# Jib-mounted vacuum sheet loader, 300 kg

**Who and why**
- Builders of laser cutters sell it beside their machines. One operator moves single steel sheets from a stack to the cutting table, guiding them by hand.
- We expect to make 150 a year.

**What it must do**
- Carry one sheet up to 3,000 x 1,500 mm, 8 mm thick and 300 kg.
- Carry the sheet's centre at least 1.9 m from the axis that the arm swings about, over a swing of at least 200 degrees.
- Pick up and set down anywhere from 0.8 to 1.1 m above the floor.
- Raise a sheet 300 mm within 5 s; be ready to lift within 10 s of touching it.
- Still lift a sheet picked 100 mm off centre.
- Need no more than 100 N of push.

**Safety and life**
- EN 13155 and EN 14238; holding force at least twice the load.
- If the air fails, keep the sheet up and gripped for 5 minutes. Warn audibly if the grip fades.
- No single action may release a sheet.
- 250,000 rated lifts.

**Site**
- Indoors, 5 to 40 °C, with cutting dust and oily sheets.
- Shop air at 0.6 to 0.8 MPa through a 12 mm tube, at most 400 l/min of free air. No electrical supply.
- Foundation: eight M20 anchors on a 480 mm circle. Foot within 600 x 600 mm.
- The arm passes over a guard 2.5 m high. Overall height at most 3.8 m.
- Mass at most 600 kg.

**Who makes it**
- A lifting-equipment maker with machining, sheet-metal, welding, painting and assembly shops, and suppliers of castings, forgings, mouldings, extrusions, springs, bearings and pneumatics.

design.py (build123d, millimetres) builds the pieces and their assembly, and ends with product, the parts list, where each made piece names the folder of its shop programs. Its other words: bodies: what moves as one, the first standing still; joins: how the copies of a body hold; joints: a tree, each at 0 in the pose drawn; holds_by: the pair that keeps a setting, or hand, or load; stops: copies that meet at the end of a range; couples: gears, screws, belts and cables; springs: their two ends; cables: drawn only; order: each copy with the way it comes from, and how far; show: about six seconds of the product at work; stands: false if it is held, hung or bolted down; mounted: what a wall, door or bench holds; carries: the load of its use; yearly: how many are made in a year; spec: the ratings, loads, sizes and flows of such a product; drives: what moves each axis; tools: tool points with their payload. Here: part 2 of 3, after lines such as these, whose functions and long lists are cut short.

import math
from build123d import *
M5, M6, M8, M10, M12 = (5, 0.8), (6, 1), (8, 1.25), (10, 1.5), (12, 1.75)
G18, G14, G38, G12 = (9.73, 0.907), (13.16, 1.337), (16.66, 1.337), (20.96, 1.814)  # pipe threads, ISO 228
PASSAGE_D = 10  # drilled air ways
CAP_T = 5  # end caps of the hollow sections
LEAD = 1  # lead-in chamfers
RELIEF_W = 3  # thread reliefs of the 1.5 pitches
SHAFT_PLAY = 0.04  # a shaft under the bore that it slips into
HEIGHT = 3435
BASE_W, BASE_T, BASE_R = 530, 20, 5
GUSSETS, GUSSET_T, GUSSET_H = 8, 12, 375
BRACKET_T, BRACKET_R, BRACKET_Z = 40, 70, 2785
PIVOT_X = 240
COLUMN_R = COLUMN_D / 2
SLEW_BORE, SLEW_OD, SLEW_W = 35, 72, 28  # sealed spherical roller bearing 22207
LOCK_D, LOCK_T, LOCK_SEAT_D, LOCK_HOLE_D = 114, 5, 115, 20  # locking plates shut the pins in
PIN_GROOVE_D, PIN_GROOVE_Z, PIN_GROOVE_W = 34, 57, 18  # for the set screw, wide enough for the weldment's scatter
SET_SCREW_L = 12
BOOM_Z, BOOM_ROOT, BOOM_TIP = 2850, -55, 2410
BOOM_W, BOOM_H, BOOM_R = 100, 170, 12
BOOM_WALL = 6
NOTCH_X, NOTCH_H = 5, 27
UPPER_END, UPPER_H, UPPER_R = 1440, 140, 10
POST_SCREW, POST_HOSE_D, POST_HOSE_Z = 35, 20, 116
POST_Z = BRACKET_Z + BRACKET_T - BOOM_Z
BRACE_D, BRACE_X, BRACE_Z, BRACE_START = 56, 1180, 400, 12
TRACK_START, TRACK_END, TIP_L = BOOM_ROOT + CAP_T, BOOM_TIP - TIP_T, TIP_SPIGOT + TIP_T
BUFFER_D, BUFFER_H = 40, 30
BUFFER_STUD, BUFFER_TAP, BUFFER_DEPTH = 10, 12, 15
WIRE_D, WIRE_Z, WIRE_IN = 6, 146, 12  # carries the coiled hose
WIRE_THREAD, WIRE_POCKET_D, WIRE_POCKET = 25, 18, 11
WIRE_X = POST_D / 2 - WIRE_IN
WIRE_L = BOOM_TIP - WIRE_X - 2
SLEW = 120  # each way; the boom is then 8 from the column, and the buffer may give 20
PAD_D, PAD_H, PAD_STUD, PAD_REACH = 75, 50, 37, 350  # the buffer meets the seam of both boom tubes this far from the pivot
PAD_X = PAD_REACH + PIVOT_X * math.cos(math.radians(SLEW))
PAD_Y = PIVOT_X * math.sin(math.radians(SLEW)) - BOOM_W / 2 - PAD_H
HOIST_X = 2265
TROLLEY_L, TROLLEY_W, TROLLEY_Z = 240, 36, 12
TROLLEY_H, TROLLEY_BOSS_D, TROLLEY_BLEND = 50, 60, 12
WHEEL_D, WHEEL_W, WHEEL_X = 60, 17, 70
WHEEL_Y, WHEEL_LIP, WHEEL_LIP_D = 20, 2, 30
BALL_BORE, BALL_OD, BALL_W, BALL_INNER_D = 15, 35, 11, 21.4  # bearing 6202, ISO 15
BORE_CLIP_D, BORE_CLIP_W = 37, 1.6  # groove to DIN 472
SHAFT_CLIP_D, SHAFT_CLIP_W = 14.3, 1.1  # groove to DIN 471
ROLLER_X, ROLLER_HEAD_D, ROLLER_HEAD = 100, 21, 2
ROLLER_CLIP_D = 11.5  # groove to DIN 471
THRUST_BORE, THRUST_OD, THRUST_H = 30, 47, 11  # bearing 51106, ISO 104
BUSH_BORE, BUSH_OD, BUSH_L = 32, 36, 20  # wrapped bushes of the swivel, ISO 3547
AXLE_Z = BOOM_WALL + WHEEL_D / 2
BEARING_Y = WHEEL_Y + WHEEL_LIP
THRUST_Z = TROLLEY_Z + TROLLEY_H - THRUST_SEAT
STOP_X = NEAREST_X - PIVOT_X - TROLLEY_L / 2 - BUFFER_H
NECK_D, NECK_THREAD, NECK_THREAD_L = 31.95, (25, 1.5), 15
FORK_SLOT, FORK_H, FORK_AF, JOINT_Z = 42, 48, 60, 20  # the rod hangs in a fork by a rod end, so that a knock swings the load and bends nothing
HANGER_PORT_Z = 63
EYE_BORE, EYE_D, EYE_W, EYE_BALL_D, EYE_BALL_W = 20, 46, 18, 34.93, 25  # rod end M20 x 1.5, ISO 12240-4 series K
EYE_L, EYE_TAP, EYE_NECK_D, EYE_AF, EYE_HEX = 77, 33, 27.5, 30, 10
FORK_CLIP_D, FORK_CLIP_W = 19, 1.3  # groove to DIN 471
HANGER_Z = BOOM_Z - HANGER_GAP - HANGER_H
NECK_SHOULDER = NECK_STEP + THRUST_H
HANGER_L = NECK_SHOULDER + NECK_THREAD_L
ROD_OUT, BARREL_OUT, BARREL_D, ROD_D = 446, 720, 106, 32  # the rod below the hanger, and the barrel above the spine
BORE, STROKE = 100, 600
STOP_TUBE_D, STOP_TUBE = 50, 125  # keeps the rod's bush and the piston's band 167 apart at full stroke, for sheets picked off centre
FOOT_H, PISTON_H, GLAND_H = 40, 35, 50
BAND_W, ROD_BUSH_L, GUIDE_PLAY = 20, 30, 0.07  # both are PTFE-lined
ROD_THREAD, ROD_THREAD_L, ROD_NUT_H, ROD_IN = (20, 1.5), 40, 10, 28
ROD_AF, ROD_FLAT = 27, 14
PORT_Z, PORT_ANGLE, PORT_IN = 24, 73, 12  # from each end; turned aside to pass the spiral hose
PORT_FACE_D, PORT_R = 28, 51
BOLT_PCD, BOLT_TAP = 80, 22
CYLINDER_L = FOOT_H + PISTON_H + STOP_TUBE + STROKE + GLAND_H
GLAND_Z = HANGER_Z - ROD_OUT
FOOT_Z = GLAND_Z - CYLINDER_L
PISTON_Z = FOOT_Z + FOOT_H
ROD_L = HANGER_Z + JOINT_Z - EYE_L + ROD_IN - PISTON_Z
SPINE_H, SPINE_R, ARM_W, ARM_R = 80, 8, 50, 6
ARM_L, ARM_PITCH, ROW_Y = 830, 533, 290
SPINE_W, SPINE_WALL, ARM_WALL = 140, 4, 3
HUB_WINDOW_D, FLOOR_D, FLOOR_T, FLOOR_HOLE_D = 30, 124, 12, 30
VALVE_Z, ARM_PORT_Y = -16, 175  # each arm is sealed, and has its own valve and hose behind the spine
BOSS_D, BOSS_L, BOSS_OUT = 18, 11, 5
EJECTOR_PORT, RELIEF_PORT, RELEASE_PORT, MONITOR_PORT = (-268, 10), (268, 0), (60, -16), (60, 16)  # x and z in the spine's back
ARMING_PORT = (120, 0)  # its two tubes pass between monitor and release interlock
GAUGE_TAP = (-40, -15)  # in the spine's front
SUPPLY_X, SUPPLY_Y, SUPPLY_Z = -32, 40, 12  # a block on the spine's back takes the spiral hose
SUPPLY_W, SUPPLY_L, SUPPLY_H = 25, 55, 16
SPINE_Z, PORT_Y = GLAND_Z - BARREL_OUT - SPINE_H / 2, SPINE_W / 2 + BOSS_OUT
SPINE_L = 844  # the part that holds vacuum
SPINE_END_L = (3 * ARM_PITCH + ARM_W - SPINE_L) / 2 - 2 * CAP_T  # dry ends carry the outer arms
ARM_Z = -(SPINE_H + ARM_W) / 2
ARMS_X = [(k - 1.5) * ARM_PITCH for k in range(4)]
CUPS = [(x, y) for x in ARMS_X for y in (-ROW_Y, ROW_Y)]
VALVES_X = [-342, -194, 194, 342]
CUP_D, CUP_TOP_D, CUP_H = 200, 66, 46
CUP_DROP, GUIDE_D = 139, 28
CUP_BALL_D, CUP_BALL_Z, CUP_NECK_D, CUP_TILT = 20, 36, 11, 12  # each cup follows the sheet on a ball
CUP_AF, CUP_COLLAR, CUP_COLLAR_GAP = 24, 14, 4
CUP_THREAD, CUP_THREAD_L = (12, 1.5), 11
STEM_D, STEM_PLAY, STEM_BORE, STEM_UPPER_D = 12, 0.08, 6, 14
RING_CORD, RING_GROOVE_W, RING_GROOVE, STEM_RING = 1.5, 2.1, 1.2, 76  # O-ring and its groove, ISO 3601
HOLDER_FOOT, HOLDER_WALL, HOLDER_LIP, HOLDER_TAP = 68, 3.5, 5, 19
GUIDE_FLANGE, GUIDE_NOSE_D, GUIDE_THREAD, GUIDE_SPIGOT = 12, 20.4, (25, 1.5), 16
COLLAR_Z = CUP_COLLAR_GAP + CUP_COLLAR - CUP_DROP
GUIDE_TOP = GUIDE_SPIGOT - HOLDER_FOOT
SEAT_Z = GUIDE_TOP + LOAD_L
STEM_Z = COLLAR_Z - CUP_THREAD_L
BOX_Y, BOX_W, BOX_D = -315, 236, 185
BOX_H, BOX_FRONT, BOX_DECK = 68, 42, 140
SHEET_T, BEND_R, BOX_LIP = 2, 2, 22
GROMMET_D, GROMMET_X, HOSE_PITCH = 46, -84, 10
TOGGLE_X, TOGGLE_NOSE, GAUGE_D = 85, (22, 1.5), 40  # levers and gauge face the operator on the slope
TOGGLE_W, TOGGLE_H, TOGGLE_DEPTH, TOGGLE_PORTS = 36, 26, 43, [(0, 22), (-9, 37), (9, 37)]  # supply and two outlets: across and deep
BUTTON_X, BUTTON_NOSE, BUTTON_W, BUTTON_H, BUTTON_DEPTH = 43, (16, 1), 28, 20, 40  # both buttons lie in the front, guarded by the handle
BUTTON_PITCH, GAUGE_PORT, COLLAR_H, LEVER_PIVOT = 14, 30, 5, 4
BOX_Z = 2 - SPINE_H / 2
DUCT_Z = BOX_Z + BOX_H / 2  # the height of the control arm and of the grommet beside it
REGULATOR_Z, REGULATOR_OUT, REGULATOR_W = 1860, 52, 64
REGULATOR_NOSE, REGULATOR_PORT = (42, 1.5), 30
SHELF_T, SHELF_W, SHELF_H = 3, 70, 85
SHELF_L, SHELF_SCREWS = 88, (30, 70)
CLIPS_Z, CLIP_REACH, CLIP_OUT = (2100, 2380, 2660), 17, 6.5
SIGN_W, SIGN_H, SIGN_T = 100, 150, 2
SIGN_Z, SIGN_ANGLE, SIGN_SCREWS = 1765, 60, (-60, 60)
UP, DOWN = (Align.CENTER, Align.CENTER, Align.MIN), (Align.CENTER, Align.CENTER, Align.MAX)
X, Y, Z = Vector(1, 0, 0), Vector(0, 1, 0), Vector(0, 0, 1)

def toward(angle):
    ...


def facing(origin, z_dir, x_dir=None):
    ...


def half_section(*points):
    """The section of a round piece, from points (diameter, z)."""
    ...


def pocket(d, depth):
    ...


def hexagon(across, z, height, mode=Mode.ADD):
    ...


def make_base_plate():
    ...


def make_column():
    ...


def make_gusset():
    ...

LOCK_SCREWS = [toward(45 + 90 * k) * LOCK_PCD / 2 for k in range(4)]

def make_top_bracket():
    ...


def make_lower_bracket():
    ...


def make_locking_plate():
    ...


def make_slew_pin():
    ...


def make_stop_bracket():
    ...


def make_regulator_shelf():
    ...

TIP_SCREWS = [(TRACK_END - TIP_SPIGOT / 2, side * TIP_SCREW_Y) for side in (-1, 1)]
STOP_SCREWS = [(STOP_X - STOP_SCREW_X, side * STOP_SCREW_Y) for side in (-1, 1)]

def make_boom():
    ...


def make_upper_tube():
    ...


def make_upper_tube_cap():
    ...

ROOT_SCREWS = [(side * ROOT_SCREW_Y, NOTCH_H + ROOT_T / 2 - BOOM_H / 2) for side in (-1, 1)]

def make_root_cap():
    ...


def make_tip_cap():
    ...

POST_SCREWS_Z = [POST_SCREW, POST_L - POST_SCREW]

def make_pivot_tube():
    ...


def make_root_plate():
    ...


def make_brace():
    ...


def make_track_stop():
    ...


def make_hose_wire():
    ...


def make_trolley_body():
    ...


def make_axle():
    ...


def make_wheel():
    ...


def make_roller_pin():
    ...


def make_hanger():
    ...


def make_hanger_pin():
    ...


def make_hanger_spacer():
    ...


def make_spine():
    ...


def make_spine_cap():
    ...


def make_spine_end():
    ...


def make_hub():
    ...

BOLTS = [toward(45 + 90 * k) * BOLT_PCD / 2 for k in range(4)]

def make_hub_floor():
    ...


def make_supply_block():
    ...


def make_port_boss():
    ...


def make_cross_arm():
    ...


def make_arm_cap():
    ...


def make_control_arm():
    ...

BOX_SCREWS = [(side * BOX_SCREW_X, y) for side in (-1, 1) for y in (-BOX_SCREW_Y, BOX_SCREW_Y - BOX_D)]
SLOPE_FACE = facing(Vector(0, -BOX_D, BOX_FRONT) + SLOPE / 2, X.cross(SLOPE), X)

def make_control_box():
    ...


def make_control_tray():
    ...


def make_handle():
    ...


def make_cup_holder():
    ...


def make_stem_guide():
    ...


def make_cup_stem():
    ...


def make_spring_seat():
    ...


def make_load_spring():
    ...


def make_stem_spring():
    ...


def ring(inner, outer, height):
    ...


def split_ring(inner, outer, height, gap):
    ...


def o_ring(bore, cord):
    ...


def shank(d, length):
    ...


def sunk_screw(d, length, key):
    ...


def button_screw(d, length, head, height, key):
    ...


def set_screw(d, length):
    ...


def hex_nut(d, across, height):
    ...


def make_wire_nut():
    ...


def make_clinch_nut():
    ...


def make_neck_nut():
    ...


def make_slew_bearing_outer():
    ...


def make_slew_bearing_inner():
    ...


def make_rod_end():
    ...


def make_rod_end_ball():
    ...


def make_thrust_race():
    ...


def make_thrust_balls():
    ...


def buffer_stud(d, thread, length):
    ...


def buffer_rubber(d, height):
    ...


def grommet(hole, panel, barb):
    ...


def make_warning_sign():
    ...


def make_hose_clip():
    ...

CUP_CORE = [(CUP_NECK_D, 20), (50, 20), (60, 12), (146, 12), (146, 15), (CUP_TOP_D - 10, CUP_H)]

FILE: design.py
def make_cup_plate():
    flare = math.radians(CUP_TILT)
    throat = CUP_NECK_D / 2 / math.cos(flare)
    with BuildPart() as plate:
        revolve(half_section(*CUP_CORE, (2 * (throat + (CUP_H - CUP_BALL_Z) * math.tan(flare)), CUP_H), (2 * throat, CUP_BALL_Z)), Axis.Z)
        with Locations((0, 0, CUP_BALL_Z)):
            Sphere((CUP_BALL_D + SHAFT_PLAY) / 2, mode=Mode.SUBTRACT)
    return plate.part


def make_cup_swivel():
    with BuildPart() as swivel:
        with Locations((0, 0, CUP_BALL_Z)):
            Sphere(CUP_BALL_D / 2)
            Cylinder(CUP_NECK_D / 2, CUP_H + CUP_COLLAR_GAP - CUP_BALL_Z, align=UP)
        hexagon(CUP_AF, CUP_H + CUP_COLLAR_GAP, CUP_COLLAR)
        with Locations((0, 0, CUP_H + CUP_COLLAR_GAP + CUP_COLLAR)):
            pocket(CUP_THREAD[0], CUP_THREAD_L)
            pocket(STEM_BORE, CUP_H)
    return swivel.part


def make_cup():
    with BuildPart() as cup:
        revolve(half_section((CUP_D - 6, 0), (CUP_D, 0), (CUP_D, 2), (CUP_TOP_D + 4, CUP_H - 2), (CUP_TOP_D - 2, CUP_H), *CUP_CORE[:2:-1], (136, 12), (136, 10), (150, 9)), Axis.Z)
    return cup.part


# ---------------------------------------------------------------- bought: the lift cylinder, without its seals

def make_barrel():
    gland, land = CYLINDER_L - GLAND_H, (GLAND_H - ROD_BUSH_L) / 2
    with BuildPart() as barrel:
        revolve(half_section((0, 0), (BARREL_D - 2 * LEAD, 0), (BARREL_D, LEAD), (BARREL_D, CYLINDER_L - LEAD), (BARREL_D - 2 * LEAD, CYLINDER_L), (ROD_D + LEAD, CYLINDER_L), (ROD_D + LEAD, CYLINDER_L - land),
                             (ROD_D, CYLINDER_L - land), (ROD_D, gland + land), (ROD_D + LEAD, gland + land), (ROD_D + LEAD, gland), (BORE, gland), (BORE, FOOT_H), (0, FOOT_H)), Axis.Z)
        for z, inner_face, side in ((PORT_Z, FOOT_H, 1), (CYLINDER_L - PORT_Z, gland, -1)):
            with Locations(facing((PORT_R, 0, z), X)):
                Cylinder(PORT_FACE_D / 2, PORT_IN, align=UP, mode=Mode.SUBTRACT)
                pocket(G12[0], PORT_IN)
                pocket(PASSAGE_D, 2 * PORT_IN)
            with Locations(facing((PORT_R - 1.5 * PORT_IN, 0, inner_face), Z * side)):
                pocket(PASSAGE_D, abs(inner_face - z))
        with Locations(*[facing(at, -Z) for at in BOLTS]):
            pocket(M10[0], BOLT_TAP)
    return barrel.part


def make_piston_rod():
    piston, band, land, shoulder = BORE - LEAD, BORE - GUIDE_PLAY, (PISTON_H - BAND_W) / 2, ROD_L - ROD_THREAD_L
    with BuildPart() as rod:
        revolve(half_section((0, 0), (piston, 0), (piston, land), (band, land), (band, land + BAND_W), (piston, land + BAND_W), (piston, PISTON_H), (STOP_TUBE_D, PISTON_H), (STOP_TUBE_D, PISTON_H + STOP_TUBE),
                             (ROD_D - GUIDE_PLAY, PISTON_H + STOP_TUBE), (ROD_D - GUIDE_PLAY, shoulder), (ROD_THREAD[0], shoulder), (ROD_THREAD[0], ROD_L - LEAD), (ROD_THREAD[0] - 2 * LEAD, ROD_L), (0, ROD_L)), Axis.Z)
        with Locations(*[(0, side * ROD_AF, shoulder) for side in (-1, 1)]):
            Box(ROD_D, ROD_AF, ROD_FLAT, align=DOWN, mode=Mode.SUBTRACT)
    return rod.part


# ---------------------------------------------------------------- bought: air and vacuum parts
# Each fitting seats on z = 0 with its thread toward -z; an elbow's mouth looks along +x.

STUD_L, MOUTH_DEPTH = 7, 12
SIGNAL_OUT = 13  # from a 4 mm port to its tube's first corner
STRAIGHT_H, ELBOW_H, ELBOW_REACH, BRANCH_H, BRANCH_PITCH = 21, 15.5, 23.5, 34, 15
BALL_VALVE_L, BALL_VALVE_MID, SPEED_L, FILTER_L, CHECK_L, EJECTOR_H, EJECTOR_NOSE, EJECTOR_TAIL = 33, 12, 32, 38, 26, 18, 25, 100
PILOTED_L, PILOT_Z, PILOT_REACH, MONITOR_PORTS, STOP_VALVE_L = 46, 28, 17, (17, 39), 48
TEE_L, TEE_BRANCH, TEE_REACH, TRIPLE_PORTS = 42, 29, 22, (12, 23, 34)
ARMING_D, ARMING_L, ARMING_MOUTHS = 22, 80, (59, 71)  # outlet and inlet
DIAPHRAGM_D, DIAPHRAGM_Z, DIAPHRAGM_H = 64, 10, 20  # the arming valve's case leaves a spanner room at its foot
MONITOR_D, MONITOR_VENT_D, MONITOR_VENT_Z = 22, 4, 28  # the exhaust lies opposite the two tubes
WHISTLE_JET_D, WHISTLE_JET_L = 0.3, 1  # spares the air that holds the load up
PLUG_L, PLUG_KEY, PLUG_SOCKET, PLUG_TAP = 8, 5, 4, 11  # screw plug R1/8, DIN 906, and its port in the grip valve


def stud(thread, across):
    revolve(half_section((0, -STUD_L), (thread[0] - 1.5, -STUD_L), (thread[0], 0.75 - STUD_L), (thread[0], 0), (0, 0)), Axis.Z)
    hexagon(across, 0, 5.5)


def mouth(tube, way):
    """The socket of a push-in port, and the air way behind it."""
    pocket(tube + 0.3, MOUTH_DEPTH)
    pocket(tube - 2, way)


def signal_ports(heights, way=MOUTH_DEPTH):
    """Push-in ports for 4 mm tube, toward +x."""
    with Locations(*[facing((PILOT_REACH, 0, z), X) for z in heights]):
        Cylinder(4.5, PILOT_REACH - 5, align=DOWN)
        mouth(4, way)


def straight_fitting(thread, across, tube):
    with BuildPart() as fitting:
        stud(thread, across)
        Cylinder(tube / 2 + 2.5, STRAIGHT_H, align=UP)
        with Locations((0, 0, STRAIGHT_H)):
            mouth(tube, STRAIGHT_H + STUD_L)
    return fitting.part


def elbow_head(tube):
    with Locations((0, 0, 5.5)):
        Cylinder(tube / 2 + 3.7, ELBOW_H + tube / 2 - 1.5, align=UP)
    with Locations(facing((0, 0, ELBOW_H), X)):
        Cylinder(tube / 2 + 3.2, ELBOW_REACH, align=UP)
    with Locations(facing((ELBOW_REACH, 0, ELBOW_H), X)):
        mouth(tube, ELBOW_REACH)


def elbow_fitting(thread, across, tube):
    with BuildPart() as fitting:
        stud(thread, across)
        elbow_head(tube)
        with Locations((0, 0, ELBOW_H + 2)):
            pocket(7, ELBOW_H + 2 + STUD_L)
    return fitting.part


def make_branch_fitting():
    with BuildPart() as fitting:
        stud(G14, 16)
        with BuildSketch(Plane.XY.offset(5.5)):
            SlotCenterToCenter(BRANCH_PITCH, 14)
        extrude(amount=BRANCH_H - 5.5)
        with Locations(*[(side * BRANCH_PITCH / 2, 0, BRANCH_H) for side in (-1, 1)]):
            mouth(8, BRANCH_H - 9)
        with Locations((0, 0, 8)):
            Box(BRANCH_PITCH + 4, 7, 6, align=UP, mode=Mode.SUBTRACT)
            pocket(7, 8 + STUD_L)
    return fitting.part


def make_rotary_stud():
    with BuildPart() as spindle:
        stud(G14, 17)
        revolve(half_section((0, 0), (10, 0), (10, 9), (12, 9), (12, 12), (0, 12)), Axis.Z)
        with Locations((0, 0, 12)):
            pocket(7, 12 + STUD_L)
    return spindle.part


def make_rotary_elbow():
    with BuildPart() as elbow:
        elbow_head(10)
        with Locations((0, 0, 12.1)):
            pocket(10.05, 7)
            pocket(12.05, 3.2)
        with Locations((0, 0, ELBOW_H + 2)):
            pocket(7, ELBOW_H)
    return elbow.part


def inline_body(thread, across, d, length):
    """A unit with a male thread at its foot and a female one at its head."""
    stud(thread, across)
    Cylinder(d / 2, length, align=UP)
    hexagon(across, length, -8)
    with Locations((0, 0, length)):
        pocket(thread[0], STUD_L + 2)
        pocket(8, length + STUD_L)


def make_ball_valve():
    with BuildPart() as valve:
        with Locations(facing((0, 0, BALL_VALVE_MID), X)):
            Cylinder(5, 15, align=UP)
        inline_body(G14, 20, 19, BALL_VALVE_L)
        with Locations((0, 0, BALL_VALVE_MID)):
            Sphere(6.55, mode=Mode.SUBTRACT)
        with Locations(facing((15, 0, BALL_VALVE_MID), X)):
            pocket(5.1, 15)
    return valve.part


def make_valve_handle():
    with BuildPart() as handle:
        Sphere(6.5)
        with Locations(facing((0, 0, 0), X)):
            Cylinder(2.5, 18, align=UP)
        with Locations((20.5, 0, 0)):
            Box(10, 7, 22)
        Cylinder(4, 14, mode=Mode.SUBTRACT)
    return handle.part


def make_speed_valve():
    with BuildPart() as valve:
        with Locations(facing((0, 0, SPEED_L / 2 - 2), X)):
            Cylinder(3, 18, align=UP)
        with Locations(facing((18, 0, SPEED_L / 2 - 2), X)):
            Cylinder(6, 6, align=UP)
        inline_body(G14, 17, 16.5, SPEED_L)
    return valve.part


def make_exhaust_throttle():
    with BuildPart() as throttle:
        stud(G12, 24)
        hexagon(24, 0, 18)
        revolve(half_section((0, 0), (20, 0), (20, 26), (7, 26), (7, 29), (4, 29), (4, 32), (12, 32), (12, 37), (0, 37)), Axis.Z)
        with Locations((0, 0, 24)):
            pocket(12, 24 + STUD_L)
        with Locations(facing((0, 0, 21.5), X)):
            Cylinder(2, 22, mode=Mode.SUBTRACT)
    return throttle.part


def make_relief_valve():
    with BuildPart() as valve:
        stud(G14, 19)
        revolve(half_section((0, 0), (18, 0), (18, CHECK_L - 2), (14, CHECK_L), (0, CHECK_L)), Axis.Z)
        pocket(8, STUD_L)
    return valve.part


def make_port_tee():
    with BuildPart() as tee:
        stud(G12, 24)
        Cylinder(10, TEE_L, align=UP)
        with Locations(facing((TEE_REACH, 0, TEE_BRANCH), X)):
            Cylinder(9, TEE_REACH, align=DOWN)
        with Locations((0, 0, TEE_L), facing((TEE_REACH, 0, TEE_BRANCH), X)):
            pocket(G14[0], STUD_L + 2)
            pocket(8, TEE_REACH)
        with Locations((0, 0, TEE_L)):
            pocket(8, TEE_L + STUD_L)
    return tee.part


def make_triple_elbow():
    with BuildPart() as elbow:
        stud(G14, 16)
        Cylinder(6.5, TRIPLE_PORTS[-1] + 6, align=UP)
        signal_ports(TRIPLE_PORTS, PILOT_REACH)
        with Locations((0, 0, TRIPLE_PORTS[-1] + 2)):
            pocket(5, TRIPLE_PORTS[-1] + 2 + STUD_L)
    return elbow.part


def make_holding_valve():
    with BuildPart() as valve:
        inline_body(G14, 22, 22, PILOTED_L)
        signal_ports([PILOT_Z])
    return valve.part


def make_interlock_valve():
    with BuildPart() as valve:
        stud(G14, 19)
        revolve(half_section((0, 0), (20, 0), (20, PILOTED_L - 8), (13, PILOTED_L - 8), (13, PILOTED_L), (0, PILOTED_L)), Axis.Z)
        signal_ports([PILOT_Z])
        with Locations((0, 0, PILOTED_L)):
            mouth(8, PILOTED_L + STUD_L)
    return valve.part


def make_vacuum_monitor():
    with BuildPart() as valve:
        stud(G14, 19)
        Cylinder(MONITOR_D / 2, PILOTED_L + 10, align=UP)
        signal_ports(MONITOR_PORTS)
        with Locations(facing((-MONITOR_D / 2, 0, MONITOR_VENT_Z), -X)):
            pocket(MONITOR_VENT_D, MONITOR_D / 2)  # exhaust
        pocket(4, STUD_L)
        with Locations((0, 0, PILOTED_L + 10)):
            pocket(G18[0], STUD_L + 2)
    return valve.part


def make_arming_valve():
    with BuildPart() as valve:
        stud(G14, 19)
        hexagon(19, 0, DIAPHRAGM_Z)
        with Locations((0, 0, DIAPHRAGM_Z)):
            Cylinder(DIAPHRAGM_D / 2, DIAPHRAGM_H, align=UP)
            Cylinder(ARMING_D / 2, ARMING_L - DIAPHRAGM_Z, align=UP)
            pocket(4, DIAPHRAGM_Z + STUD_L)
        signal_ports(ARMING_MOUTHS)
        with Locations((0, 0, ARMING_L)):
            pocket(4, STUD_L)  # exhaust
    return valve.part


def make_whistle():
    with BuildPart() as whistle:
        stud(G18, 14)
        Cylinder(6, 40, align=UP)
        with Locations((0, 0, 36)):
            pocket(5, 36 + STUD_L - WHISTLE_JET_L)
            pocket(WHISTLE_JET_D, 36 + STUD_L)
        with Locations((0, 6, 18)):
            Box(8, 9, 5, mode=Mode.SUBTRACT)
    return whistle.part


def make_vacuum_filter():
    with BuildPart() as unit:
        with Locations((0, 0, 7)):
            Cylinder(16, FILTER_L - 16, align=UP)
        inline_body(G14, 19, 18, FILTER_L)
    return unit.part


def make_check_valve():
    with BuildPart() as valve:
        inline_body(G14, 19, 18, CHECK_L)
    return valve.part


def make_ejector():
    with BuildPart() as ejector:
        stud(G14, 17)
        with Locations((EJECTOR_NOSE, 0, EJECTOR_H)):
            Box(EJECTOR_TAIL - 15, 25, 25, align=(Align.MAX, Align.CENTER, Align.CENTER))
        with Locations(facing((-EJECTOR_TAIL, 0, EJECTOR_H), -X)):
            Cylinder(11, 40, align=DOWN)  # silencer
            pocket(6, EJECTOR_TAIL + 4)
        with Locations(facing((EJECTOR_NOSE, 0, EJECTOR_H), X)):
            pocket(G14[0], STUD_L + 2)
            pocket(1.5, EJECTOR_NOSE)
        with Locations((0, 0, EJECTOR_H)):
            pocket(8, EJECTOR_H + STUD_L)
    return ejector.part


def panel_valve(nose, width, height, depth):
    """A valve behind a panel whose face is z = 0."""
    with Locations((0, 0, -SHEET_T)):
        Box(width, height, depth, align=DOWN)
        Cylinder(nose[0] / 2, SHEET_T + 8, align=UP)


def panel_port(at, tube):
    with Locations(at):
        Cylinder(tube / 2 + 2.5, COLLAR_H, align=DOWN)
        mouth(tube, MOUTH_DEPTH + 2)


TOGGLE_MOUTHS = [facing((x, TOGGLE_H / 2 + COLLAR_H, -depth), Y) for x, depth in TOGGLE_PORTS]
BUTTON_MOUTHS = [facing((side * BUTTON_PITCH / 2, 0, -SHEET_T - BUTTON_DEPTH - COLLAR_H), -Z) for side in (-1, 1)]
GAUGE_MOUTH = facing((0, GAUGE_D / 2 - 1, -GAUGE_PORT), Y)
RELEASE_EXHAUST = facing((TOGGLE_W / 2, 0, -TOGGLE_PORTS[0][1]), X)


def toggle_valve(*tubes):
    with BuildPart() as valve:
        panel_valve(TOGGLE_NOSE, TOGGLE_W, TOGGLE_H, TOGGLE_DEPTH)
        for at, tube in zip(TOGGLE_MOUTHS, tubes):
            panel_port(at, tube)
        with Locations((0, 0, LEVER_PIVOT)):
            Sphere(6.05, mode=Mode.SUBTRACT)
    return valve.part


def make_grip_valve():
    with BuildPart() as valve:
        add(toggle_valve(8, 8, 8))
        with Locations(RELEASE_EXHAUST):
            pocket(G18[0], PLUG_TAP)
    return valve.part


def make_exhaust_plug():
    with BuildPart() as plug:
        revolve(half_section(*shank(G18[0], PLUG_L), (G18[0], 0), (0, 0)), Axis.Z)
        hexagon(PLUG_KEY, 0, -PLUG_SOCKET, Mode.SUBTRACT)
    return plug.part


def make_lift_lever():
    with BuildPart() as lever:
        Sphere(6)
        revolve(half_section((0, 0), (5, 0), (5, 8), (16, 10), (16, 13), (9, 17), (13, 30), (9, 34), (0, 34)), Axis.Z)
    return lever.part


def make_grip_lever():
    """Short, with a collar by which it is pulled out of its lock: it feels unlike the lift lever."""
    with BuildPart() as lever:
        Sphere(6)
        revolve(half_section((0, 0), (5, 0), (5, 8), (8, 10), (8, 20), (21, 22), (21, 26), (0, 26)), Axis.Z)
    return lever.part


def button_valve(*tubes):
    with BuildPart() as valve:
        panel_valve(BUTTON_NOSE, BUTTON_W, BUTTON_H, BUTTON_DEPTH)
        for at, tube in zip(BUTTON_MOUTHS, tubes):
            panel_port(at, tube)
        with Locations((0, 0, 8)):
            pocket(8.1, 14)
    return valve.part


def make_button():
    with BuildPart() as button:
        revolve(half_section((0, -3), (8, -3), (8, 11), (14, 11), (14, 15), (11, 17), (0, 17)), Axis.Z)
    return button.part


def make_vacuum_gauge():
    with BuildPart() as gauge:
        revolve(half_section((0, -GAUGE_PORT - 5), (14, -GAUGE_PORT - 5), (14, -21), (GAUGE_D, -21), (GAUGE_D, 0), (GAUGE_D + 5, 0), (GAUGE_D + 5, 1), (GAUGE_D + 3, 2), (GAUGE_D - 5, 2), (GAUGE_D - 5, -1), (GAUGE_D - 4, -1),
                             (GAUGE_D - 4, -2), (0, -2)), Axis.Z)
        with Locations(GAUGE_MOUTH):
            Cylinder(4.5, 20, align=DOWN)
            mouth(4, MOUTH_DEPTH + 2)
    return gauge.part


def make_gauge_dial():
    with BuildPart() as dial:
        Cylinder(GAUGE_D / 2 - 2, 1, align=UP)
        with Locations((0, 0, 1)):
            with PolarLocations(GAUGE_D / 2 - 5, 11, start_angle=-45, angular_range=270, endpoint=True):
                Box(4, 0.8, 0.3, align=DOWN, mode=Mode.SUBTRACT)
            Box(GAUGE_D / 2 - 6, 1.5, 0.8, rotation=(0, 0, 225), align=(Align.MIN, Align.CENTER, Align.MIN))
            Cylinder(2.5, 1.2, align=UP)
    return dial.part


def make_regulator():
    with BuildPart() as unit:
        Box(REGULATOR_W, REGULATOR_W, 2 * REGULATOR_PORT, align=DOWN)
        revolve(half_section((0, -175), (12, -175), (12, -160), (40, -156), (56, -140), (56, 0), (REGULATOR_NOSE[0], 0), (REGULATOR_NOSE[0], 14), (34, 14), (38, 20), (36, 58), (0, 58)), Axis.Z)
        with Locations(facing((0, REGULATOR_W / 2, -REGULATOR_PORT), Y)):
            Cylinder(7, 8, align=UP)
        with Locations(facing((0, REGULATOR_W / 2 + 8, -REGULATOR_PORT), Y)):
            Cylinder(20, 22, align=UP)  # its pressure gauge
        with Locations(*[facing((side * REGULATOR_W / 2, 0, -REGULATOR_PORT), X * side) for side in (-1, 1)]):
            pocket(G38[0], STUD_L + 2)
            pocket(10, REGULATOR_W / 2)
    return unit.part


def make_supply_valve():
    with BuildPart() as valve:
        with Locations((0, 0, STOP_VALVE_L / 2)):
            Box(36, 36, STOP_VALVE_L - 18)
        inline_body(G38, 22, 21, STOP_VALVE_L)
        with Locations(facing((18, 0, STOP_VALVE_L / 2), X)):
            pocket(12.1, 28)
    return valve.part


def make_supply_knob():
    with BuildPart() as knob:
        revolve(half_section((0, -9.9), (12, -9.9), (12, 18.1), (30, 18.1), (30, 26), (0, 26)), Axis.Z)
        with Locations((0, 0, 26)):
            Box(36, 8, 16, align=UP)
        with Locations(facing((10, 0, 35), Y)):
            Cylinder(3.5, 10, mode=Mode.SUBTRACT)  # for a padlock
        with Locations(facing((0, 0, 0), X)):
            Cylinder(4, 14, mode=Mode.SUBTRACT)
    return knob.part


# ---------------------------------------------------------------- places

SIDES = (-1, 1)
boom_at = Pos(PIVOT_X, 0, BOOM_Z)
trolley_at = Pos(HOIST_X, 0, BOOM_Z)
hanger_at = Pos(HOIST_X, 0, HANGER_Z)
eye_at = hanger_at * Pos(0, 0, JOINT_Z)
fork_pin_at = eye_at * facing((0, -FORK_AF / 2, 0), Y, X)
rod_at = Pos(HOIST_X, 0, PISTON_Z)
foot_at = Pos(HOIST_X, 0, FOOT_Z) * Rot(0, 0, PORT_ANGLE)
head_at = Pos(HOIST_X, 0, SPINE_Z)
box_at = head_at * Pos(0, BOX_Y, BOX_Z)
shelf_at = Pos(0, COLUMN_R, REGULATOR_Z)
regulator_at = shelf_at * Pos(0, REGULATOR_OUT, 0)
seats_at = [Pos(PIVOT_X, 0, HEIGHT), facing((PIVOT_X, 0, BRACKET_Z), -Z, X)]
locks_at = [at * Pos(0, 0, -LOCK_T) for at in seats_at]
pins_at = [at * facing((0, 0, SLEW_W - BRACKET_T), -Z, X) for at in seats_at]
lugs_at = [facing(Z * (BOOM_Z + BOOM_H), Z * -side, toward(side * SLEW)) for side in SIDES]
pads_at = [at * facing((PAD_X, PAD_Y, 0), Y) for at in lugs_at]
clips_at = [facing((0, COLUMN_R, z), Y, X) for z in CLIPS_Z]
signs_at = [facing(toward(side * SIGN_ANGLE) * COLUMN_R + Z * SIGN_Z, toward(side * SIGN_ANGLE), Z.cross(toward(side * SIGN_ANGLE))) for side in SIDES]
supply_valve_at = regulator_at * facing((-REGULATOR_W / 2, 0, -REGULATOR_PORT), -X, Y)
inlet_at = supply_valve_at * Pos(0, 0, STOP_VALVE_L)
outlet_at = regulator_at * facing((REGULATOR_W / 2, 0, -REGULATOR_PORT), X, Z)
hanger_port_at = hanger_at * facing((0, FORK_AF / 2, HANGER_PORT_Z), Y, -Z)
hanger_top_at = hanger_at * facing((0, 0, HANGER_L), Z, -X)
buffers_at = [boom_at * facing((STOP_X, 0, AXLE_Z), X), boom_at * facing((BOOM_TIP - TIP_L, 0, AXLE_Z), -X)]
root_cap_at = boom_at * facing((TRACK_START, 0, BOOM_H / 2), -X, -Y)
wheels_at = [trolley_at * facing((sx * WHEEL_X, 0, AXLE_Z), Y * sy, X) for sx in SIDES for sy in SIDES]
rollers_at = [trolley_at * Pos(side * ROLLER_X, 0, 0) for side in SIDES]
stems_at = [head_at * Pos(x, y, ARM_Z - ARM_W / 2) for x, y in CUPS]
holders_at = [at * Pos(0, 0, -HOLDER_FOOT) for at in stems_at]
cups_at = [at * Pos(0, 0, -CUP_DROP - CUP_H) for at in stems_at]
valves_at = [head_at * facing((x, PORT_Y, VALVE_Z), Y, Z) for x in VALVES_X]
valve_ends_at = [at * Pos(0, 0, BALL_VALVE_L) for at in valves_at]
arm_ports_at = [head_at * facing((x, ARM_PORT_Y, ARM_Z + ARM_W / 2 + BOSS_OUT), Z, X * (valve - x)) for x, valve in zip(ARMS_X, VALVES_X)]
filter_at, relief_at = [head_at * facing((x, PORT_Y, z), Y, X) for x, z in (EJECTOR_PORT, RELIEF_PORT)]
release_at, monitor_at, arming_at = [head_at * facing((x, PORT_Y, z), Y, -X) for x, z in (RELEASE_PORT, MONITOR_PORT, ARMING_PORT)]
tap_at = head_at * facing((GAUGE_TAP[0], -PORT_Y, GAUGE_TAP[1]), -Y)
bosses_at = [*valves_at, filter_at, relief_at, release_at, monitor_at, arming_at, tap_at, *arm_ports_at]
ejector_at = filter_at * Pos(0, 0, FILTER_L + CHECK_L)
nozzle_at = ejector_at * facing((EJECTOR_NOSE, 0, EJECTOR_H), X, Z)
block_at = head_at * Pos(SUPPLY_X, SPINE_W / 2, SUPPLY_Z)
feed_at, branch_at = block_at * Pos(0, SUPPLY_Y, SUPPLY_H), block_at * facing((0, SUPPLY_Y, 0), -Z, Y)
throttle_at, tee_at = [foot_at * facing((PORT_R, 0, z), X, -Z) for z in (PORT_Z, CYLINDER_L - PORT_Z)]
triple_at = tee_at * Pos(0, 0, TEE_L)
holding_at = tee_at * facing((TEE_REACH, 0, TEE_BRANCH), X, Y)
speed_at = holding_at * Pos(0, 0, PILOTED_L) * Rot(0, 0, 180)
interlock_at = holding_at * Pos(0, 0, PILOTED_L + SPEED_L)
grip_at, lift_at = [box_at * SLOPE_FACE * Pos(side * TOGGLE_X, 0, 0) for side in SIDES]
lowering_at, confirm_at = [box_at * facing((side * BUTTON_X, -BOX_D, BOX_FRONT / 2), -Y, X) for side in SIDES]
gauge_at = box_at * SLOPE_FACE

if __name__ == "__main__":
    gusset, locking_plate, tube_cap, axle, wheel, roller_pin = make_gusset(), make_locking_plate(), make_upper_tube_cap(), make_axle(), make_wheel(), make_roller_pin()
    slew_pin, lug, spacer, spine_cap, arm, arm_cap, boss = make_slew_pin(), make_stop_bracket(), make_hanger_spacer(), make_spine_cap(), make_cross_arm(), make_arm_cap(), make_port_boss()
    spine_end, sign = make_spine_end(), make_warning_sign()
    holder, guide, stem, seat, spring, load_spring = make_cup_holder(), make_stem_guide(), make_cup_stem(), make_spring_seat(), make_stem_spring(), make_load_spring()
    track_screw, root_screw, bolt, grub = sunk_screw(6, 16, 4), sunk_screw(5, 12, 3), sunk_screw(10, 30, 6), set_screw(8, SET_SCREW_L)
    column_screw, tray_screw, clinch_nut, clip = button_screw(6, 12, 10.5, 3.3, 4), button_screw(5, 10, 9.5, 2.75, 3), make_clinch_nut(), make_hose_clip()
    pad_plate, pad = buffer_stud(PAD_D, M12, PAD_STUD), buffer_rubber(PAD_D, PAD_H)
    buffer_plate, buffer = buffer_stud(BUFFER_D, M8, BUFFER_STUD), buffer_rubber(BUFFER_D, BUFFER_H)
    slew_inner, slew_outer = make_slew_bearing_inner(), make_slew_bearing_outer()
    inner_ring, outer_ring = ring(BALL_BORE, BALL_INNER_D, BALL_W), ring(BALL_INNER_D + 0.1, BALL_OD, BALL_W)
    bore_clip, shaft_clip, roller_clip = split_ring(31, BORE_CLIP_D, 1.5, 8), split_ring(SHAFT_CLIP_D, 18.7, 1, 2), split_ring(ROLLER_CLIP_D, 15.7, 1, 2)
    shim, bush, stem_ring = ring(BALL_BORE + 0.1, 21, 1), ring(BUSH_BORE, BUSH_OD, BUSH_L), o_ring(9, RING_CORD)
    cup, cup_plate, cup_swivel, ball_valve, valve_handle = make_cup(), make_cup_plate(), make_cup_swivel(), make_ball_valve(), make_valve_handle()

    fitting, elbow, interlock, button = straight_fitting(G14, 16, 8), elbow_fitting(G14, 16, 8), make_interlock_valve(), make_button()
    toggle_nut, button_nut = hex_nut(TOGGLE_NOSE[0], 27, 4), hex_nut(BUTTON_NOSE[0], 19, 4)
    assembly = Compound(children=[
        make_base_plate(),  # Base plate-1
        Pos(0, 0, BASE_T) * make_column(),  # Column-1
        *[Rot(0, 0, 360 * k / GUSSETS) * facing((COLUMN_R, GUSSET_T / 2, BASE_T), -Y, X) * gusset for k in range(GUSSETS)],  # Gusset
        Pos(0, 0, HEIGHT - BRACKET_T) * make_top_bracket(),  # Top bracket-1
        Pos(0, 0, BRACKET_Z) * make_lower_bracket(),  # Lower bracket-1
        *[at * Pos(0, 0, SLEW_W / 2) * slew_outer for at in pins_at],  # Slew bearing outer
        *[at * Pos(0, 0, SLEW_W / 2) * slew_inner for at in pins_at],  # Slew bearing inner
        *[at * slew_pin for at in pins_at],  # Slew pin
        *[boom_at * facing((0, PIN_GROOVE_D / 2 + SET_SCREW_L, POST_Z + z), Y) * grub for z in POST_SCREWS_Z],  # Set screw
        *[at * locking_plate for at in locks_at],  # Locking plate
        *[at * Pos(hole + Z * LOCK_T) * track_screw for at in locks_at for hole in LOCK_SCREWS],  # Locking screw
        locks_at[1] * Pos(0, 0, LOCK_T) * grommet(LOCK_HOLE_D, LOCK_T, 0.7),  # Pin grommet-1
        *[at * lug for at in lugs_at],  # Stop bracket
        *[at * pad_plate for at in pads_at],  # Slew stop stud
        *[at * pad for at in pads_at],  # Slew stop
        shelf_at * make_regulator_shelf(),  # Regulator shelf-1
        *[shelf_at * facing((0, SHELF_T, z), Y) * column_screw for z in SHELF_SCREWS],  # Column screw
        *[at * clip for at in clips_at],  # Hose clip
        *[at * Pos(0, 0, 1.5) * column_screw for at in clips_at],  # Column screw
        *[at * sign for at in signs_at],  # Warning sign
        *[at * Pos(0, y, SIGN_T) * column_screw for at in signs_at for y in SIGN_SCREWS],  # Column screw
        regulator_at * make_regulator(),  # Filter regulator-1
        regulator_at * Pos(0, 0, SHELF_T) * hex_nut(REGULATOR_NOSE[0], 50, 8),  # Regulator nut-1
        supply_valve_at * make_supply_valve(),  # Supply valve-1
        supply_valve_at * facing((0, 0, STOP_VALVE_L / 2), X, Z) * make_supply_knob(),  # Supply knob-1
        inlet_at * straight_fitting(G38, 21, 12),  # Air inlet-1
        outlet_at * elbow_fitting(G38, 21, 10),  # Regulator elbow-1
        boom_at * make_boom(),  # Boom-1
        boom_at * Pos(0, 0, NOTCH_H) * make_root_plate(),  # Root plate-1
        boom_at * Pos(0, 0, BOOM_H) * make_upper_tube(),  # Upper tube-1
        *[boom_at * facing((x, 0, BOOM_H + UPPER_H / 2), X, Y) * tube_cap for x in (BOOM_ROOT, UPPER_END - CAP_T)],  # Upper tube cap
        boom_at * Pos(0, 0, POST_Z) * make_pivot_tube(),  # Pivot tube-1
        boom_at * Pos(0, 0, BRACE_Z) * make_brace(),  # Brace-1
        root_cap_at * make_root_cap(),  # Root cap-1
        *[root_cap_at * Pos(x, y, CAP_T) * root_screw for x, y in ROOT_SCREWS],  # Root screw
        boom_at * facing((BOOM_TIP - TIP_L, 0, BOOM_H / 2), X, Y) * make_tip_cap(),  # Tip cap-1
        boom_at * facing((STOP_X, 0, BOOM_WALL), Z, -X) * make_track_stop(),  # Track stop-1
        *[boom_at * facing((x, y, 0), -Z) * track_screw for x, y in STOP_SCREWS + TIP_SCREWS],  # Track screw
        *[boom_at * Pos(x, y, BOOM_H) * grub for x, y in TIP_SCREWS],  # Set screw
        *[at * buffer_plate for at in buffers_at],  # Buffer stud
        *[at * buffer for at in buffers_at],  # Buffer
        boom_at * facing((WIRE_X, 0, WIRE_Z), X) * make_hose_wire(),  # Hose wire-1
        boom_at * facing((BOOM_TIP - WIRE_POCKET, 0, WIRE_Z), X) * make_wire_nut(),  # Wire nut-1
        trolley_at * Pos(0, 0, TROLLEY_Z) * make_trolley_body(),  # Trolley body-1
        *[at * axle for at in wheels_at[::2]],  # Axle
        *[at * Pos(0, 0, WHEEL_Y) * wheel for at in wheels_at],  # Wheel
        *[at * Pos(0, 0, BEARING_Y) * inner_ring for at in wheels_at],  # Bearing inner ring
        *[at * Pos(0, 0, BEARING_Y) * outer_ring for at in wheels_at],  # Bearing outer ring
        *[at * Pos(0, 0, BEARING_Y + BALL_W) * bore_clip for at in wheels_at],  # Wheel circlip
        *[at * Pos(0, 0, BEARING_Y + BALL_W) * shaft_clip for at in wheels_at],  # Axle circlip
        *[at * roller_pin for at in rollers_at],  # Roller pin
        *[at * inner_ring for at in rollers_at],  # Bearing inner ring
        *[at * outer_ring for at in rollers_at],  # Bearing outer ring
        *[at * Pos(0, 0, BALL_W) * shim for at in rollers_at],  # Roller shim
        *[at * Pos(0, 0, TROLLEY_Z + TROLLEY_H) * roller_clip for at in rollers_at],  # Roller circlip
        *[trolley_at * Pos(0, 0, z) * bush for z in (TROLLEY_Z, THRUST_Z - BUSH_L - LEAD)],  # Bush
        trolley_at * Pos(0, 0, THRUST_Z) * make_thrust_race(),  # Thrust bearing seat-1
        trolley_at * facing((0, 0, THRUST_Z + THRUST_H), -Z) * make_thrust_balls(),  # Thrust bearing race-1
        hanger_at * make_hanger(),  # Hanger-1
        hanger_at * Pos(0, 0, NECK_SHOULDER) * make_neck_nut(),  # Hanger nut-1
        hanger_top_at * make_rotary_stud(),  # Swivel union stud-1
        hanger_top_at * make_rotary_elbow(),  # Swivel union elbow-1
        hanger_port_at * elbow_fitting(G14, 17, 10),  # Hanger elbow-1
        fork_pin_at * make_hanger_pin(),  # Hanger pin-1
        fork_pin_at * Pos(0, 0, FORK_AF) * split_ring(FORK_CLIP_D, 23.2, 1.2, 2),  # Hanger circlip-1
        *[eye_at * facing((0, side * EYE_BALL_W / 2, 0), Y * side) * spacer for side in SIDES],  # Hanger spacer
        eye_at * facing((0, 0, 0), Y) * make_rod_end_ball(),  # Rod end ball-1
        eye_at * make_rod_end(),  # Rod end-1
        eye_at * Pos(0, 0, -EYE_L - ROD_NUT_H) * hex_nut(ROD_THREAD[0], EYE_AF, ROD_NUT_H),  # Rod nut-1
        rod_at * make_piston_rod(),  # Piston rod-1
        foot_at * make_barrel(),  # Barrel-1
        tee_at * make_port_tee(),  # Port tee-1
        triple_at * make_triple_elbow(),  # Triple elbow-1
        holding_at * make_holding_valve(),  # Load holding valve-1
        speed_at * make_speed_valve(),  # Speed valve-1
        interlock_at * interlock,  # Lift interlock-1
        throttle_at * make_exhaust_throttle(),  # Exhaust throttle-1
        head_at * make_spine(),  # Spine-1
        *[head_at * facing((side * x, 0, 0), X * side, Y) * spine_cap for x in (SPINE_L / 2, SPINE_L / 2 + CAP_T + SPINE_END_L) for side in SIDES],  # Spine cap
        *[head_at * facing((side * (SPINE_L / 2 + CAP_T), 0, 0), X * side, Y) * spine_end for side in SIDES],  # Spine end
        foot_at * make_hub(),  # Hub-1
        foot_at * Pos(0, 0, -FLOOR_T) * make_hub_floor(),  # Hub floor-1
        *[foot_at * facing(at - Z * FLOOR_T, -Z) * bolt for at in BOLTS],  # Cylinder bolt
        *[at * Pos(0, 0, -BOSS_L) * boss for at in bosses_at],  # Port boss
        block_at * make_supply_block(),  # Supply block-1
        feed_at * straight_fitting(G14, 17, 10),  # Supply fitting-1
        branch_at * make_branch_fitting(),  # Branch fitting-1
        *[head_at * Pos(x, 0, ARM_Z) * arm for x in ARMS_X],  # Cross arm
        *[head_at * facing((x, side * ARM_L / 2, ARM_Z), Y * side, X) * arm_cap for x in ARMS_X for side in SIDES],  # Arm cap
        *[at * holder for at in holders_at],  # Cup holder
        *[at * guide for at in holders_at],  # Stem guide
        *[at * Pos(0, 0, STEM_Z) * stem for at in stems_at],  # Cup stem
        *[at * Pos(0, 0, -STEM_RING) * stem_ring for at in stems_at],  # Stem O-ring
        *[at * Pos(0, 0, COLLAR_Z) * spring for at in stems_at],  # Stem spring
        *[at * Pos(0, 0, GUIDE_TOP) * load_spring for at in stems_at],  # Load spring
        *[at * Pos(0, 0, SEAT_Z) * seat for at in stems_at],  # Spring seat
        *[at * cup_swivel for at in cups_at],  # Cup swivel
        *[at * cup_plate for at in cups_at],  # Cup plate
        *[at * cup for at in cups_at],  # Cup
        *[at * ball_valve for at in valves_at],  # Cup valve
        *[at * Pos(0, 0, BALL_VALVE_MID) * valve_handle for at in valves_at],  # Cup valve handle
        *[at * elbow for at in arm_ports_at],  # Elbow fitting
        *[at * fitting for at in [*valve_ends_at, nozzle_at]],  # Straight fitting
        tap_at * straight_fitting(G14, 16, 4),  # Gauge fitting-1
        release_at * interlock,  # Release interlock-1
        monitor_at * make_vacuum_monitor(),  # Vacuum monitor-1
        monitor_at * Pos(0, 0, PILOTED_L + 10) * make_whistle(),  # Whistle-1
        arming_at * make_arming_valve(),  # Arming valve-1
        filter_at * make_vacuum_filter(),  # Vacuum filter-1
        filter_at * Pos(0, 0, FILTER_L) * make_check_valve(),  # Vacuum check valve-1
        ejector_at * make_ejector(),  # Ejector-1
        relief_at * make_relief_valve(),  # Relief valve-1
        head_at * Pos(0, 0, DUCT_Z) * make_control_arm(),  # Control arm-1
        box_at * make_control_box(),  # Control box-1
        box_at * Pos(0, -BOX_D, BOX_FRONT / 2) * make_handle(),  # Handle-1
        box_at * facing((GROMMET_X, 0, BOX_H / 2), Y) * grommet(GROMMET_D, SHEET_T, 2),  # Grommet-1
        box_at * make_control_tray(),  # Control tray-1
        *[box_at * Pos(x, y, 2 * SHEET_T) * clinch_nut for x, y in BOX_SCREWS],  # Clinch nut
        *[box_at * facing((x, y, 0), -Z) * tray_screw for x, y in BOX_SCREWS],  # Tray screw
        grip_at * make_grip_valve(),  # Grip valve-1
        grip_at * RELEASE_EXHAUST * make_exhaust_plug(),  # Exhaust plug-1
        grip_at * Pos(0, 0, LEVER_PIVOT) * make_grip_lever(),  # Grip lever-1
        lift_at * toggle_valve(8, 8, 4),  # Lift valve-1
        lift_at * Pos(0, 0, LEVER_PIVOT) * make_lift_lever(),  # Lift lever-1
        *[at * toggle_nut for at in (grip_at, lift_at)],  # Toggle nut
        confirm_at * button_valve(8, 8),  # Confirm valve-1
        confirm_at * button,  # Confirm button-1
        lowering_at * button_valve(4),  # Lowering valve-1
        lowering_at * button,  # Lowering button-1
        *[at * button_nut for at in (confirm_at, lowering_at)],  # Button nut
        gauge_at * make_vacuum_gauge(),  # Vacuum gauge-1
        gauge_at * Pos(0, 0, -2) * make_gauge_dial(),  # Gauge dial-1
    ])


# ---------------------------------------------------------------- product

BLUE, YELLOW, GREY = "#06405a paint", "#d9a003 paint", "#77787a anodised aluminium"
BLACK, YELLOW_PLASTIC = "black plastic", "#d9a003 plastic"
S235, S355, ALUMINIUM = "mild steel S235", "structural steel S355", "aluminium 6061-T6"


def copies(name, last, first=1):
    return [f"{name}-{k}" for k in range(first, last + 1)]


def made(name, material, finish, **more):
    return {name: {"folder": name.lower().replace(" ", "_"), "material": material, "finish": finish, **more}}


def bought(name, sold_as, material, finish, grams, *threads, **more):
    return {name: {"bought": sold_as, "material": material, "finish": finish, "grams": grams, **({"threads": list(threads)} if threads else {}), **more}}


def male(thread, start, end):
    return {"male": True, "d": thread[0], "pitch": thread[1], "from": list(start), "to": list(end)}


def female(thread, start, end):
    return {**male(thread, start, end), "male": False}


def foot(thread):
    return male(thread, Z * 0, Z * -STUD_L)


def socket(thread, height):
    return female(thread, Z * height, Z * (height - STUD_L - 2))


def spot(at, x=0, y=0, z=0):
    return (at * Pos(x, y, z)).position


def way(at, x=0, y=0, z=1):
    return spot(at, x, y, z) - at.position


def route(body, radius, *corners):
    """The points and headings of a hose that runs from corner to corner, with bends of this radius."""
    points = [[body, corners[0], (corners[1] - corners[0]).normalized()]]
    for a, b, c in zip(corners, corners[1:], corners[2:]):
        before, after = (b - a).normalized(), (c - b).normalized()
        reach = max(radius * math.tan(math.radians(before.get_angle(after)) / 2), 3)
        points += [[body, at, heading] for at, heading in ((b - before * reach, before), (b + after * reach, after)) if (at - points[-1][1]).length > 2]
    end = [body, corners[-1], (corners[-1] - corners[-2]).normalized()]
    return [*(points if (end[1] - points[-1][1]).length > 2 else points[:-1]), end]


def hose(d, finish, points):
    return {"d": d, "finish": finish, "through": [[body, [round(v, 1) for v in at], [round(v, 3) for v in heading]] for body, at, heading in points]}


def on_head(*corners):
    return [at if isinstance(at, Vector) else spot(head_at, *at) for at in corners]


def head_hose(d, *corners):
    return hose(d, AIR, route("head", HOSE_BEND * d, *on_head(*corners)))


def lane(across, up, behind, inside):
    """One of nine ways beside the hub: from behind the spine, under it, up to the grommet and so far into the box."""
    x, low, high = GROMMET_X + across * HOSE_PITCH, LANE_Z + up * HOSE_PITCH, DUCT_Z + up * HOSE_PITCH
    return [(x, behind, low), (x, -110, low), (x, -250, high), (x, BOX_Y - inside, high)]


def into(port, inside):
    """To a port of the controls, from so far inside the box."""
    lead = spot(port, z=7)
    return [Vector(lead.X, BOX_Y - inside, lead.Z), *([lead] if way(port).Z > 0.1 else []), port.position]


def signal(at, height, out=SIGNAL_OUT):
    """The first two corners of a 4 mm tube."""
    return [spot(at, PILOT_REACH, 0, height), spot(at, PILOT_REACH + out, 0, height)]


def level(at, z):
    """The point plumb above or below, at this height on the head."""
    return Vector(at.X, at.Y, SPINE_Z + z)


def coil(body, at, turns, length):
    """Four points a turn, about the z axis of a place."""
    pitch, steps = length / turns, [(k / 4, toward(90 * k)) for k in range(4 * turns + 1)]
    return [[body, spot(at, *(out * COIL_R + Z * pitch * turn)), way(at, *(Z.cross(out) * COIL_R + Z * pitch / math.tau)).normalized()] for turn, out in steps]


def supply_hose():
    """One length from the regulator to the swivel union: it twists in the pivot as the boom slews, and is coiled along the wire."""
    outlet, clips = spot(outlet_at, ELBOW_REACH, 0, ELBOW_H), [spot(at, CLIP_REACH, 0, CLIP_OUT) for at in clips_at]
    under, out, bend = BRACKET_Z - 33, POST_HOSE_Z + 2, HOSE_BEND * 10
    first, last = PIVOT_X + 130, HOIST_X - 110
    return hose(10, SUPPLY, [
        *route("column", bend, outlet, outlet + Z * 80, clips[0] - Z * 110, Vector(clips[0].X, clips[0].Y, under), Vector(COLUMN_R, clips[0].Y, under), Vector(PIVOT_X, 0, under), Vector(PIVOT_X, 0, BRACKET_Z)),
        *route("boom", bend, spot(boom_at), spot(boom_at, z=out), spot(boom_at, 45, 0, out)), ["boom", spot(boom_at, 105, 14, out - 15), X],
        *coil("boom", facing((first, 0, BOOM_Z + WIRE_Z + WIRE_D / 2 + 6 - COIL_R), X, -Z), COIL_TURNS, last - first)[1:-1],
        ["boom", spot(boom_at, last - PIVOT_X + 24, -15, out - 16), X], ["trolley", spot(hanger_top_at, ELBOW_REACH, 0, ELBOW_H), X]])


def spiral_hose():
    """Behind rod and barrel."""
    top, end = spot(hanger_port_at, ELBOW_REACH, 0, ELBOW_H), spot(feed_at, z=STRAIGHT_H)
    first = facing((HOIST_X + SPIRAL_X, SPIRAL_Y, GLAND_Z - 90), -Z, -Y)
    return hose(10, AIR, [["hanger", top, -Z], ["hanger", top - Z * 60, -Z], ["head", spot(first, COIL_R - 5, -30, -42), -Z], *coil("head", first, SPIRAL_TURNS, SPIRAL_L)[:-1],
                          ["head", end + Z * 65, -Z], ["head", end, -Z]])


def control_hoses():
    to_lift, to_grip = [spot(branch_at, side * BRANCH_PITCH / 2, 0, BRANCH_H) for side in SIDES]
    grip, lift, confirm = [[at * port for port in ports] for at, ports in ((grip_at, TOGGLE_MOUTHS), (lift_at, TOGGLE_MOUTHS), (confirm_at, BUTTON_MOUTHS))]
    rise, release, nozzle, tap = spot(interlock_at, z=PILOTED_L), spot(release_at, z=PILOTED_L), spot(nozzle_at, z=STRAIGHT_H), spot(tap_at, z=STRAIGHT_H)
    pilot, block, unloaded = signal(holding_at, PILOT_Z, 24), signal(interlock_at, PILOT_Z), signal(release_at, PILOT_Z)
    warning, watched = [signal(monitor_at, height) for height in MONITOR_PORTS]
    armed, stored = [signal(arming_at, height, ARMING_PORT[0] - MONITOR_PORT[0] + SIGNAL_OUT) for height in ARMING_MOUTHS]
    sense = [signal(triple_at, height, 60) for height in TRIPLE_PORTS]
    upper, lower = LANE_Z + HOSE_PITCH, LANE_Z - HOSE_PITCH
    return [
        head_hose(8, to_lift, level(to_lift, upper), *lane(0, 1, to_lift.Y, 45), *into(lift[0], 45)),
        head_hose(8, to_grip, level(to_grip, upper), *lane(-1, 1, to_grip.Y, 50), *into(grip[0], 100)),
        head_hose(8, rise, rise - Z * 50, (16, 140, 400), (16, 140, LANE_Z), *lane(0, 0, 140, 45), *into(lift[1], 45)),
        head_hose(4, *pilot, level(pilot[1], LANE_Z), *lane(1, 0, pilot[1].Y, 25), *into(lift[2], 25)),
        head_hose(8, nozzle, (GROMMET_X - HOSE_PITCH, nozzle.Y, EJECTOR_PORT[1]), *lane(-1, 0, nozzle.Y, 50), *into(grip[1], 100)),
        head_hose(8, *into(grip[2], 90)[::-1], *into(confirm[0], 90)),
        head_hose(8, release, release + Y * 27, level(release + Y * 27, lower), *lane(1, -1, release.Y + 27, 35), *into(confirm[1], 35)),
        head_hose(4, *sense[0], level(unloaded[1], 400), *unloaded[::-1]),
        head_hose(4, *sense[1], level(stored[1], 400), *stored[::-1]),
        head_hose(4, *armed, *watched[::-1]),
        head_hose(4, *sense[2], (32, 172, 400), (32, 172, lower), *lane(0, -1, 172, 60), *into(lowering_at * BUTTON_MOUTHS[0], 60)),
        head_hose(4, *warning, level(warning[1], 100), level(block[1], 300), *block[::-1]),
        head_hose(4, tap, tap - Y * 20, *lane(1, 1, 0, 20)[2:], (-30, BOX_Y - 20, BOX_Z + BOX_H - 8), (0, BOX_Y - 60, BOX_Z + BOX_H - 8), *into(gauge_at * GAUGE_MOUTH, 100)),
    ]


def arm_hose(valve_end, port):
    start, end = spot(valve_end, z=STRAIGHT_H), spot(port, ELBOW_REACH, 0, ELBOW_H)
    return hose(8, VACUUM, route("head", HOSE_BEND * 8, start, Vector(start.X, end.Y, (start.Z + end.Z) / 2), end))


def flow(bar, inlet, outlet, bore, **valves):
    return {"of": "air", "bar": bar, "in": inlet, "out": outlet, "bore": bore, **valves}


def stems(seat, stem):
    return {f"{joint} {k}": at for k in STEMS for joint, at in (("seat", seat), ("stem", stem))}


def put(names, side, travel, **more):
    return {"put": [names] if isinstance(names, str) else names, "from": [round(v, 4) for v in side], "travel": travel, **more}


def first(*names):
    return {"put": list(names)}


def sprung_in(*names):
    return {"put": list(names), "in_place": "opened"}


def group(name, *steps):
    return {"group": name, "steps": list(steps)}


SUPPLY, AIR, VACUUM = "#0b3a55 plastic", "#55585c plastic", "black rubber"
HOSE_BEND, LANE_Z = 3.1, -58  # diameters; the middle of the lanes under the spine
COIL_R, COIL_TURNS = 29, 20
SPIRAL_X, SPIRAL_Y, SPIRAL_L, SPIRAL_TURNS = -28, 150, 520, 16
WHEELS, STEMS, ARMS = range(1, 5), range(1, 9), range(1, 5)
BOSSES = copies("Port boss", len(bosses_at))
CYLINDER = "round air cylinder 100 x 600, rod 32, stop tube 125, cushioned, ports G1/2, 10 bar"
SLEW_BEARING, ROD_END = "sealed spherical roller bearing 22207, 35 x 72 x 28", "female rod end M20 x 1.5, right-hand, bore 20, PTFE-lined, 42.5 kN"
SUCTION_PLATE = "suction plate 200, nitrile on aluminium, with sealed ball swivel, M12x1.5"
LIFT_VALVE = "5/3 toggle valve, spring-centred, centre exhausted, silenced, push-in, 10 bar"
GRIP_VALVE = "5/3 toggle valve, locked at grip until pulled, sprung from release, 8 mm push-in, 10 bar"
CONFIRM_VALVE = "2/2 push-button valve, normally closed, 8 mm push-in, 10 bar"
LOWERING_VALVE = "push-button bleed valve, normally closed, 1.2 mm outlet, 4 mm push-in, 10 bar"
GAUGE = "snap-in panel vacuum gauge 40, -0.1 to 0 MPa, 4 mm push-in"

product = {
    "name": "Jib-mounted vacuum sheet loader",
    "yearly": 150,
    "pieces": {
        **made("Base plate", S235, BLUE), **made("Column", S355, BLUE), **made("Gusset", S235, BLUE), **made("Top bracket", S355, BLUE), **made("Lower bracket", S355, BLUE),
        **made("Slew pin", "alloy steel 42CrMo4", "blackened steel"), **made("Locking plate", S235, BLUE), **made("Stop bracket", S235, BLUE), **made("Regulator shelf", S235, BLUE),
        **made("Boom", S355, YELLOW), **made("Upper tube", S355, YELLOW), **made("Upper tube cap", S235, YELLOW), **made("Root plate", S355, YELLOW),
        **made("Pivot tube", S355, BLUE), **made("Brace", S235, BLUE), **made("Root cap", S235, YELLOW), **made("Tip cap", ALUMINIUM, YELLOW),
        **made("Track stop", S235, "zinc steel"), **made("Hose wire", "stainless steel 304", "stainless steel", threads=[male(M6, Z * 0, Z * WIRE_THREAD), male(M6, Z * WIRE_L, Z * (WIRE_L - WIRE_THREAD))]),
        **made("Trolley body", S355, "zinc steel"), **made("Axle", "steel C45", "blackened steel"), **made("Wheel", "steel C45", "blackened steel"), **made("Roller pin", "steel C45", "blackened steel"),
        **made("Hanger", "steel C45", BLUE, threads=[male(NECK_THREAD, Z * HANGER_L, Z * (NECK_SHOULDER + RELIEF_W))]),
        **made("Hanger pin", "alloy steel 42CrMo4", "blackened steel"), **made("Hanger spacer", "steel C45", "blackened steel"),
        **made("Spine", S235, YELLOW), **made("Spine cap", S235, YELLOW), **made("Spine end", S235, YELLOW), **made("Hub", S235, YELLOW), **made("Hub floor", S235, YELLOW), **made("Port boss", S235, YELLOW),
        **made("Supply block", S235, YELLOW), **made("Cross arm", S235, YELLOW), **made("Arm cap", S235, YELLOW), **made("Control arm", S235, YELLOW),
        **made("Control box", "steel DC01", YELLOW), **made("Control tray", "steel DC01", YELLOW), **made("Handle", S235, YELLOW),
        **made("Cup holder", S235, "#2c2c2e paint", threads=[female(GUIDE_THREAD, Z * 0, Z * HOLDER_TAP)]),
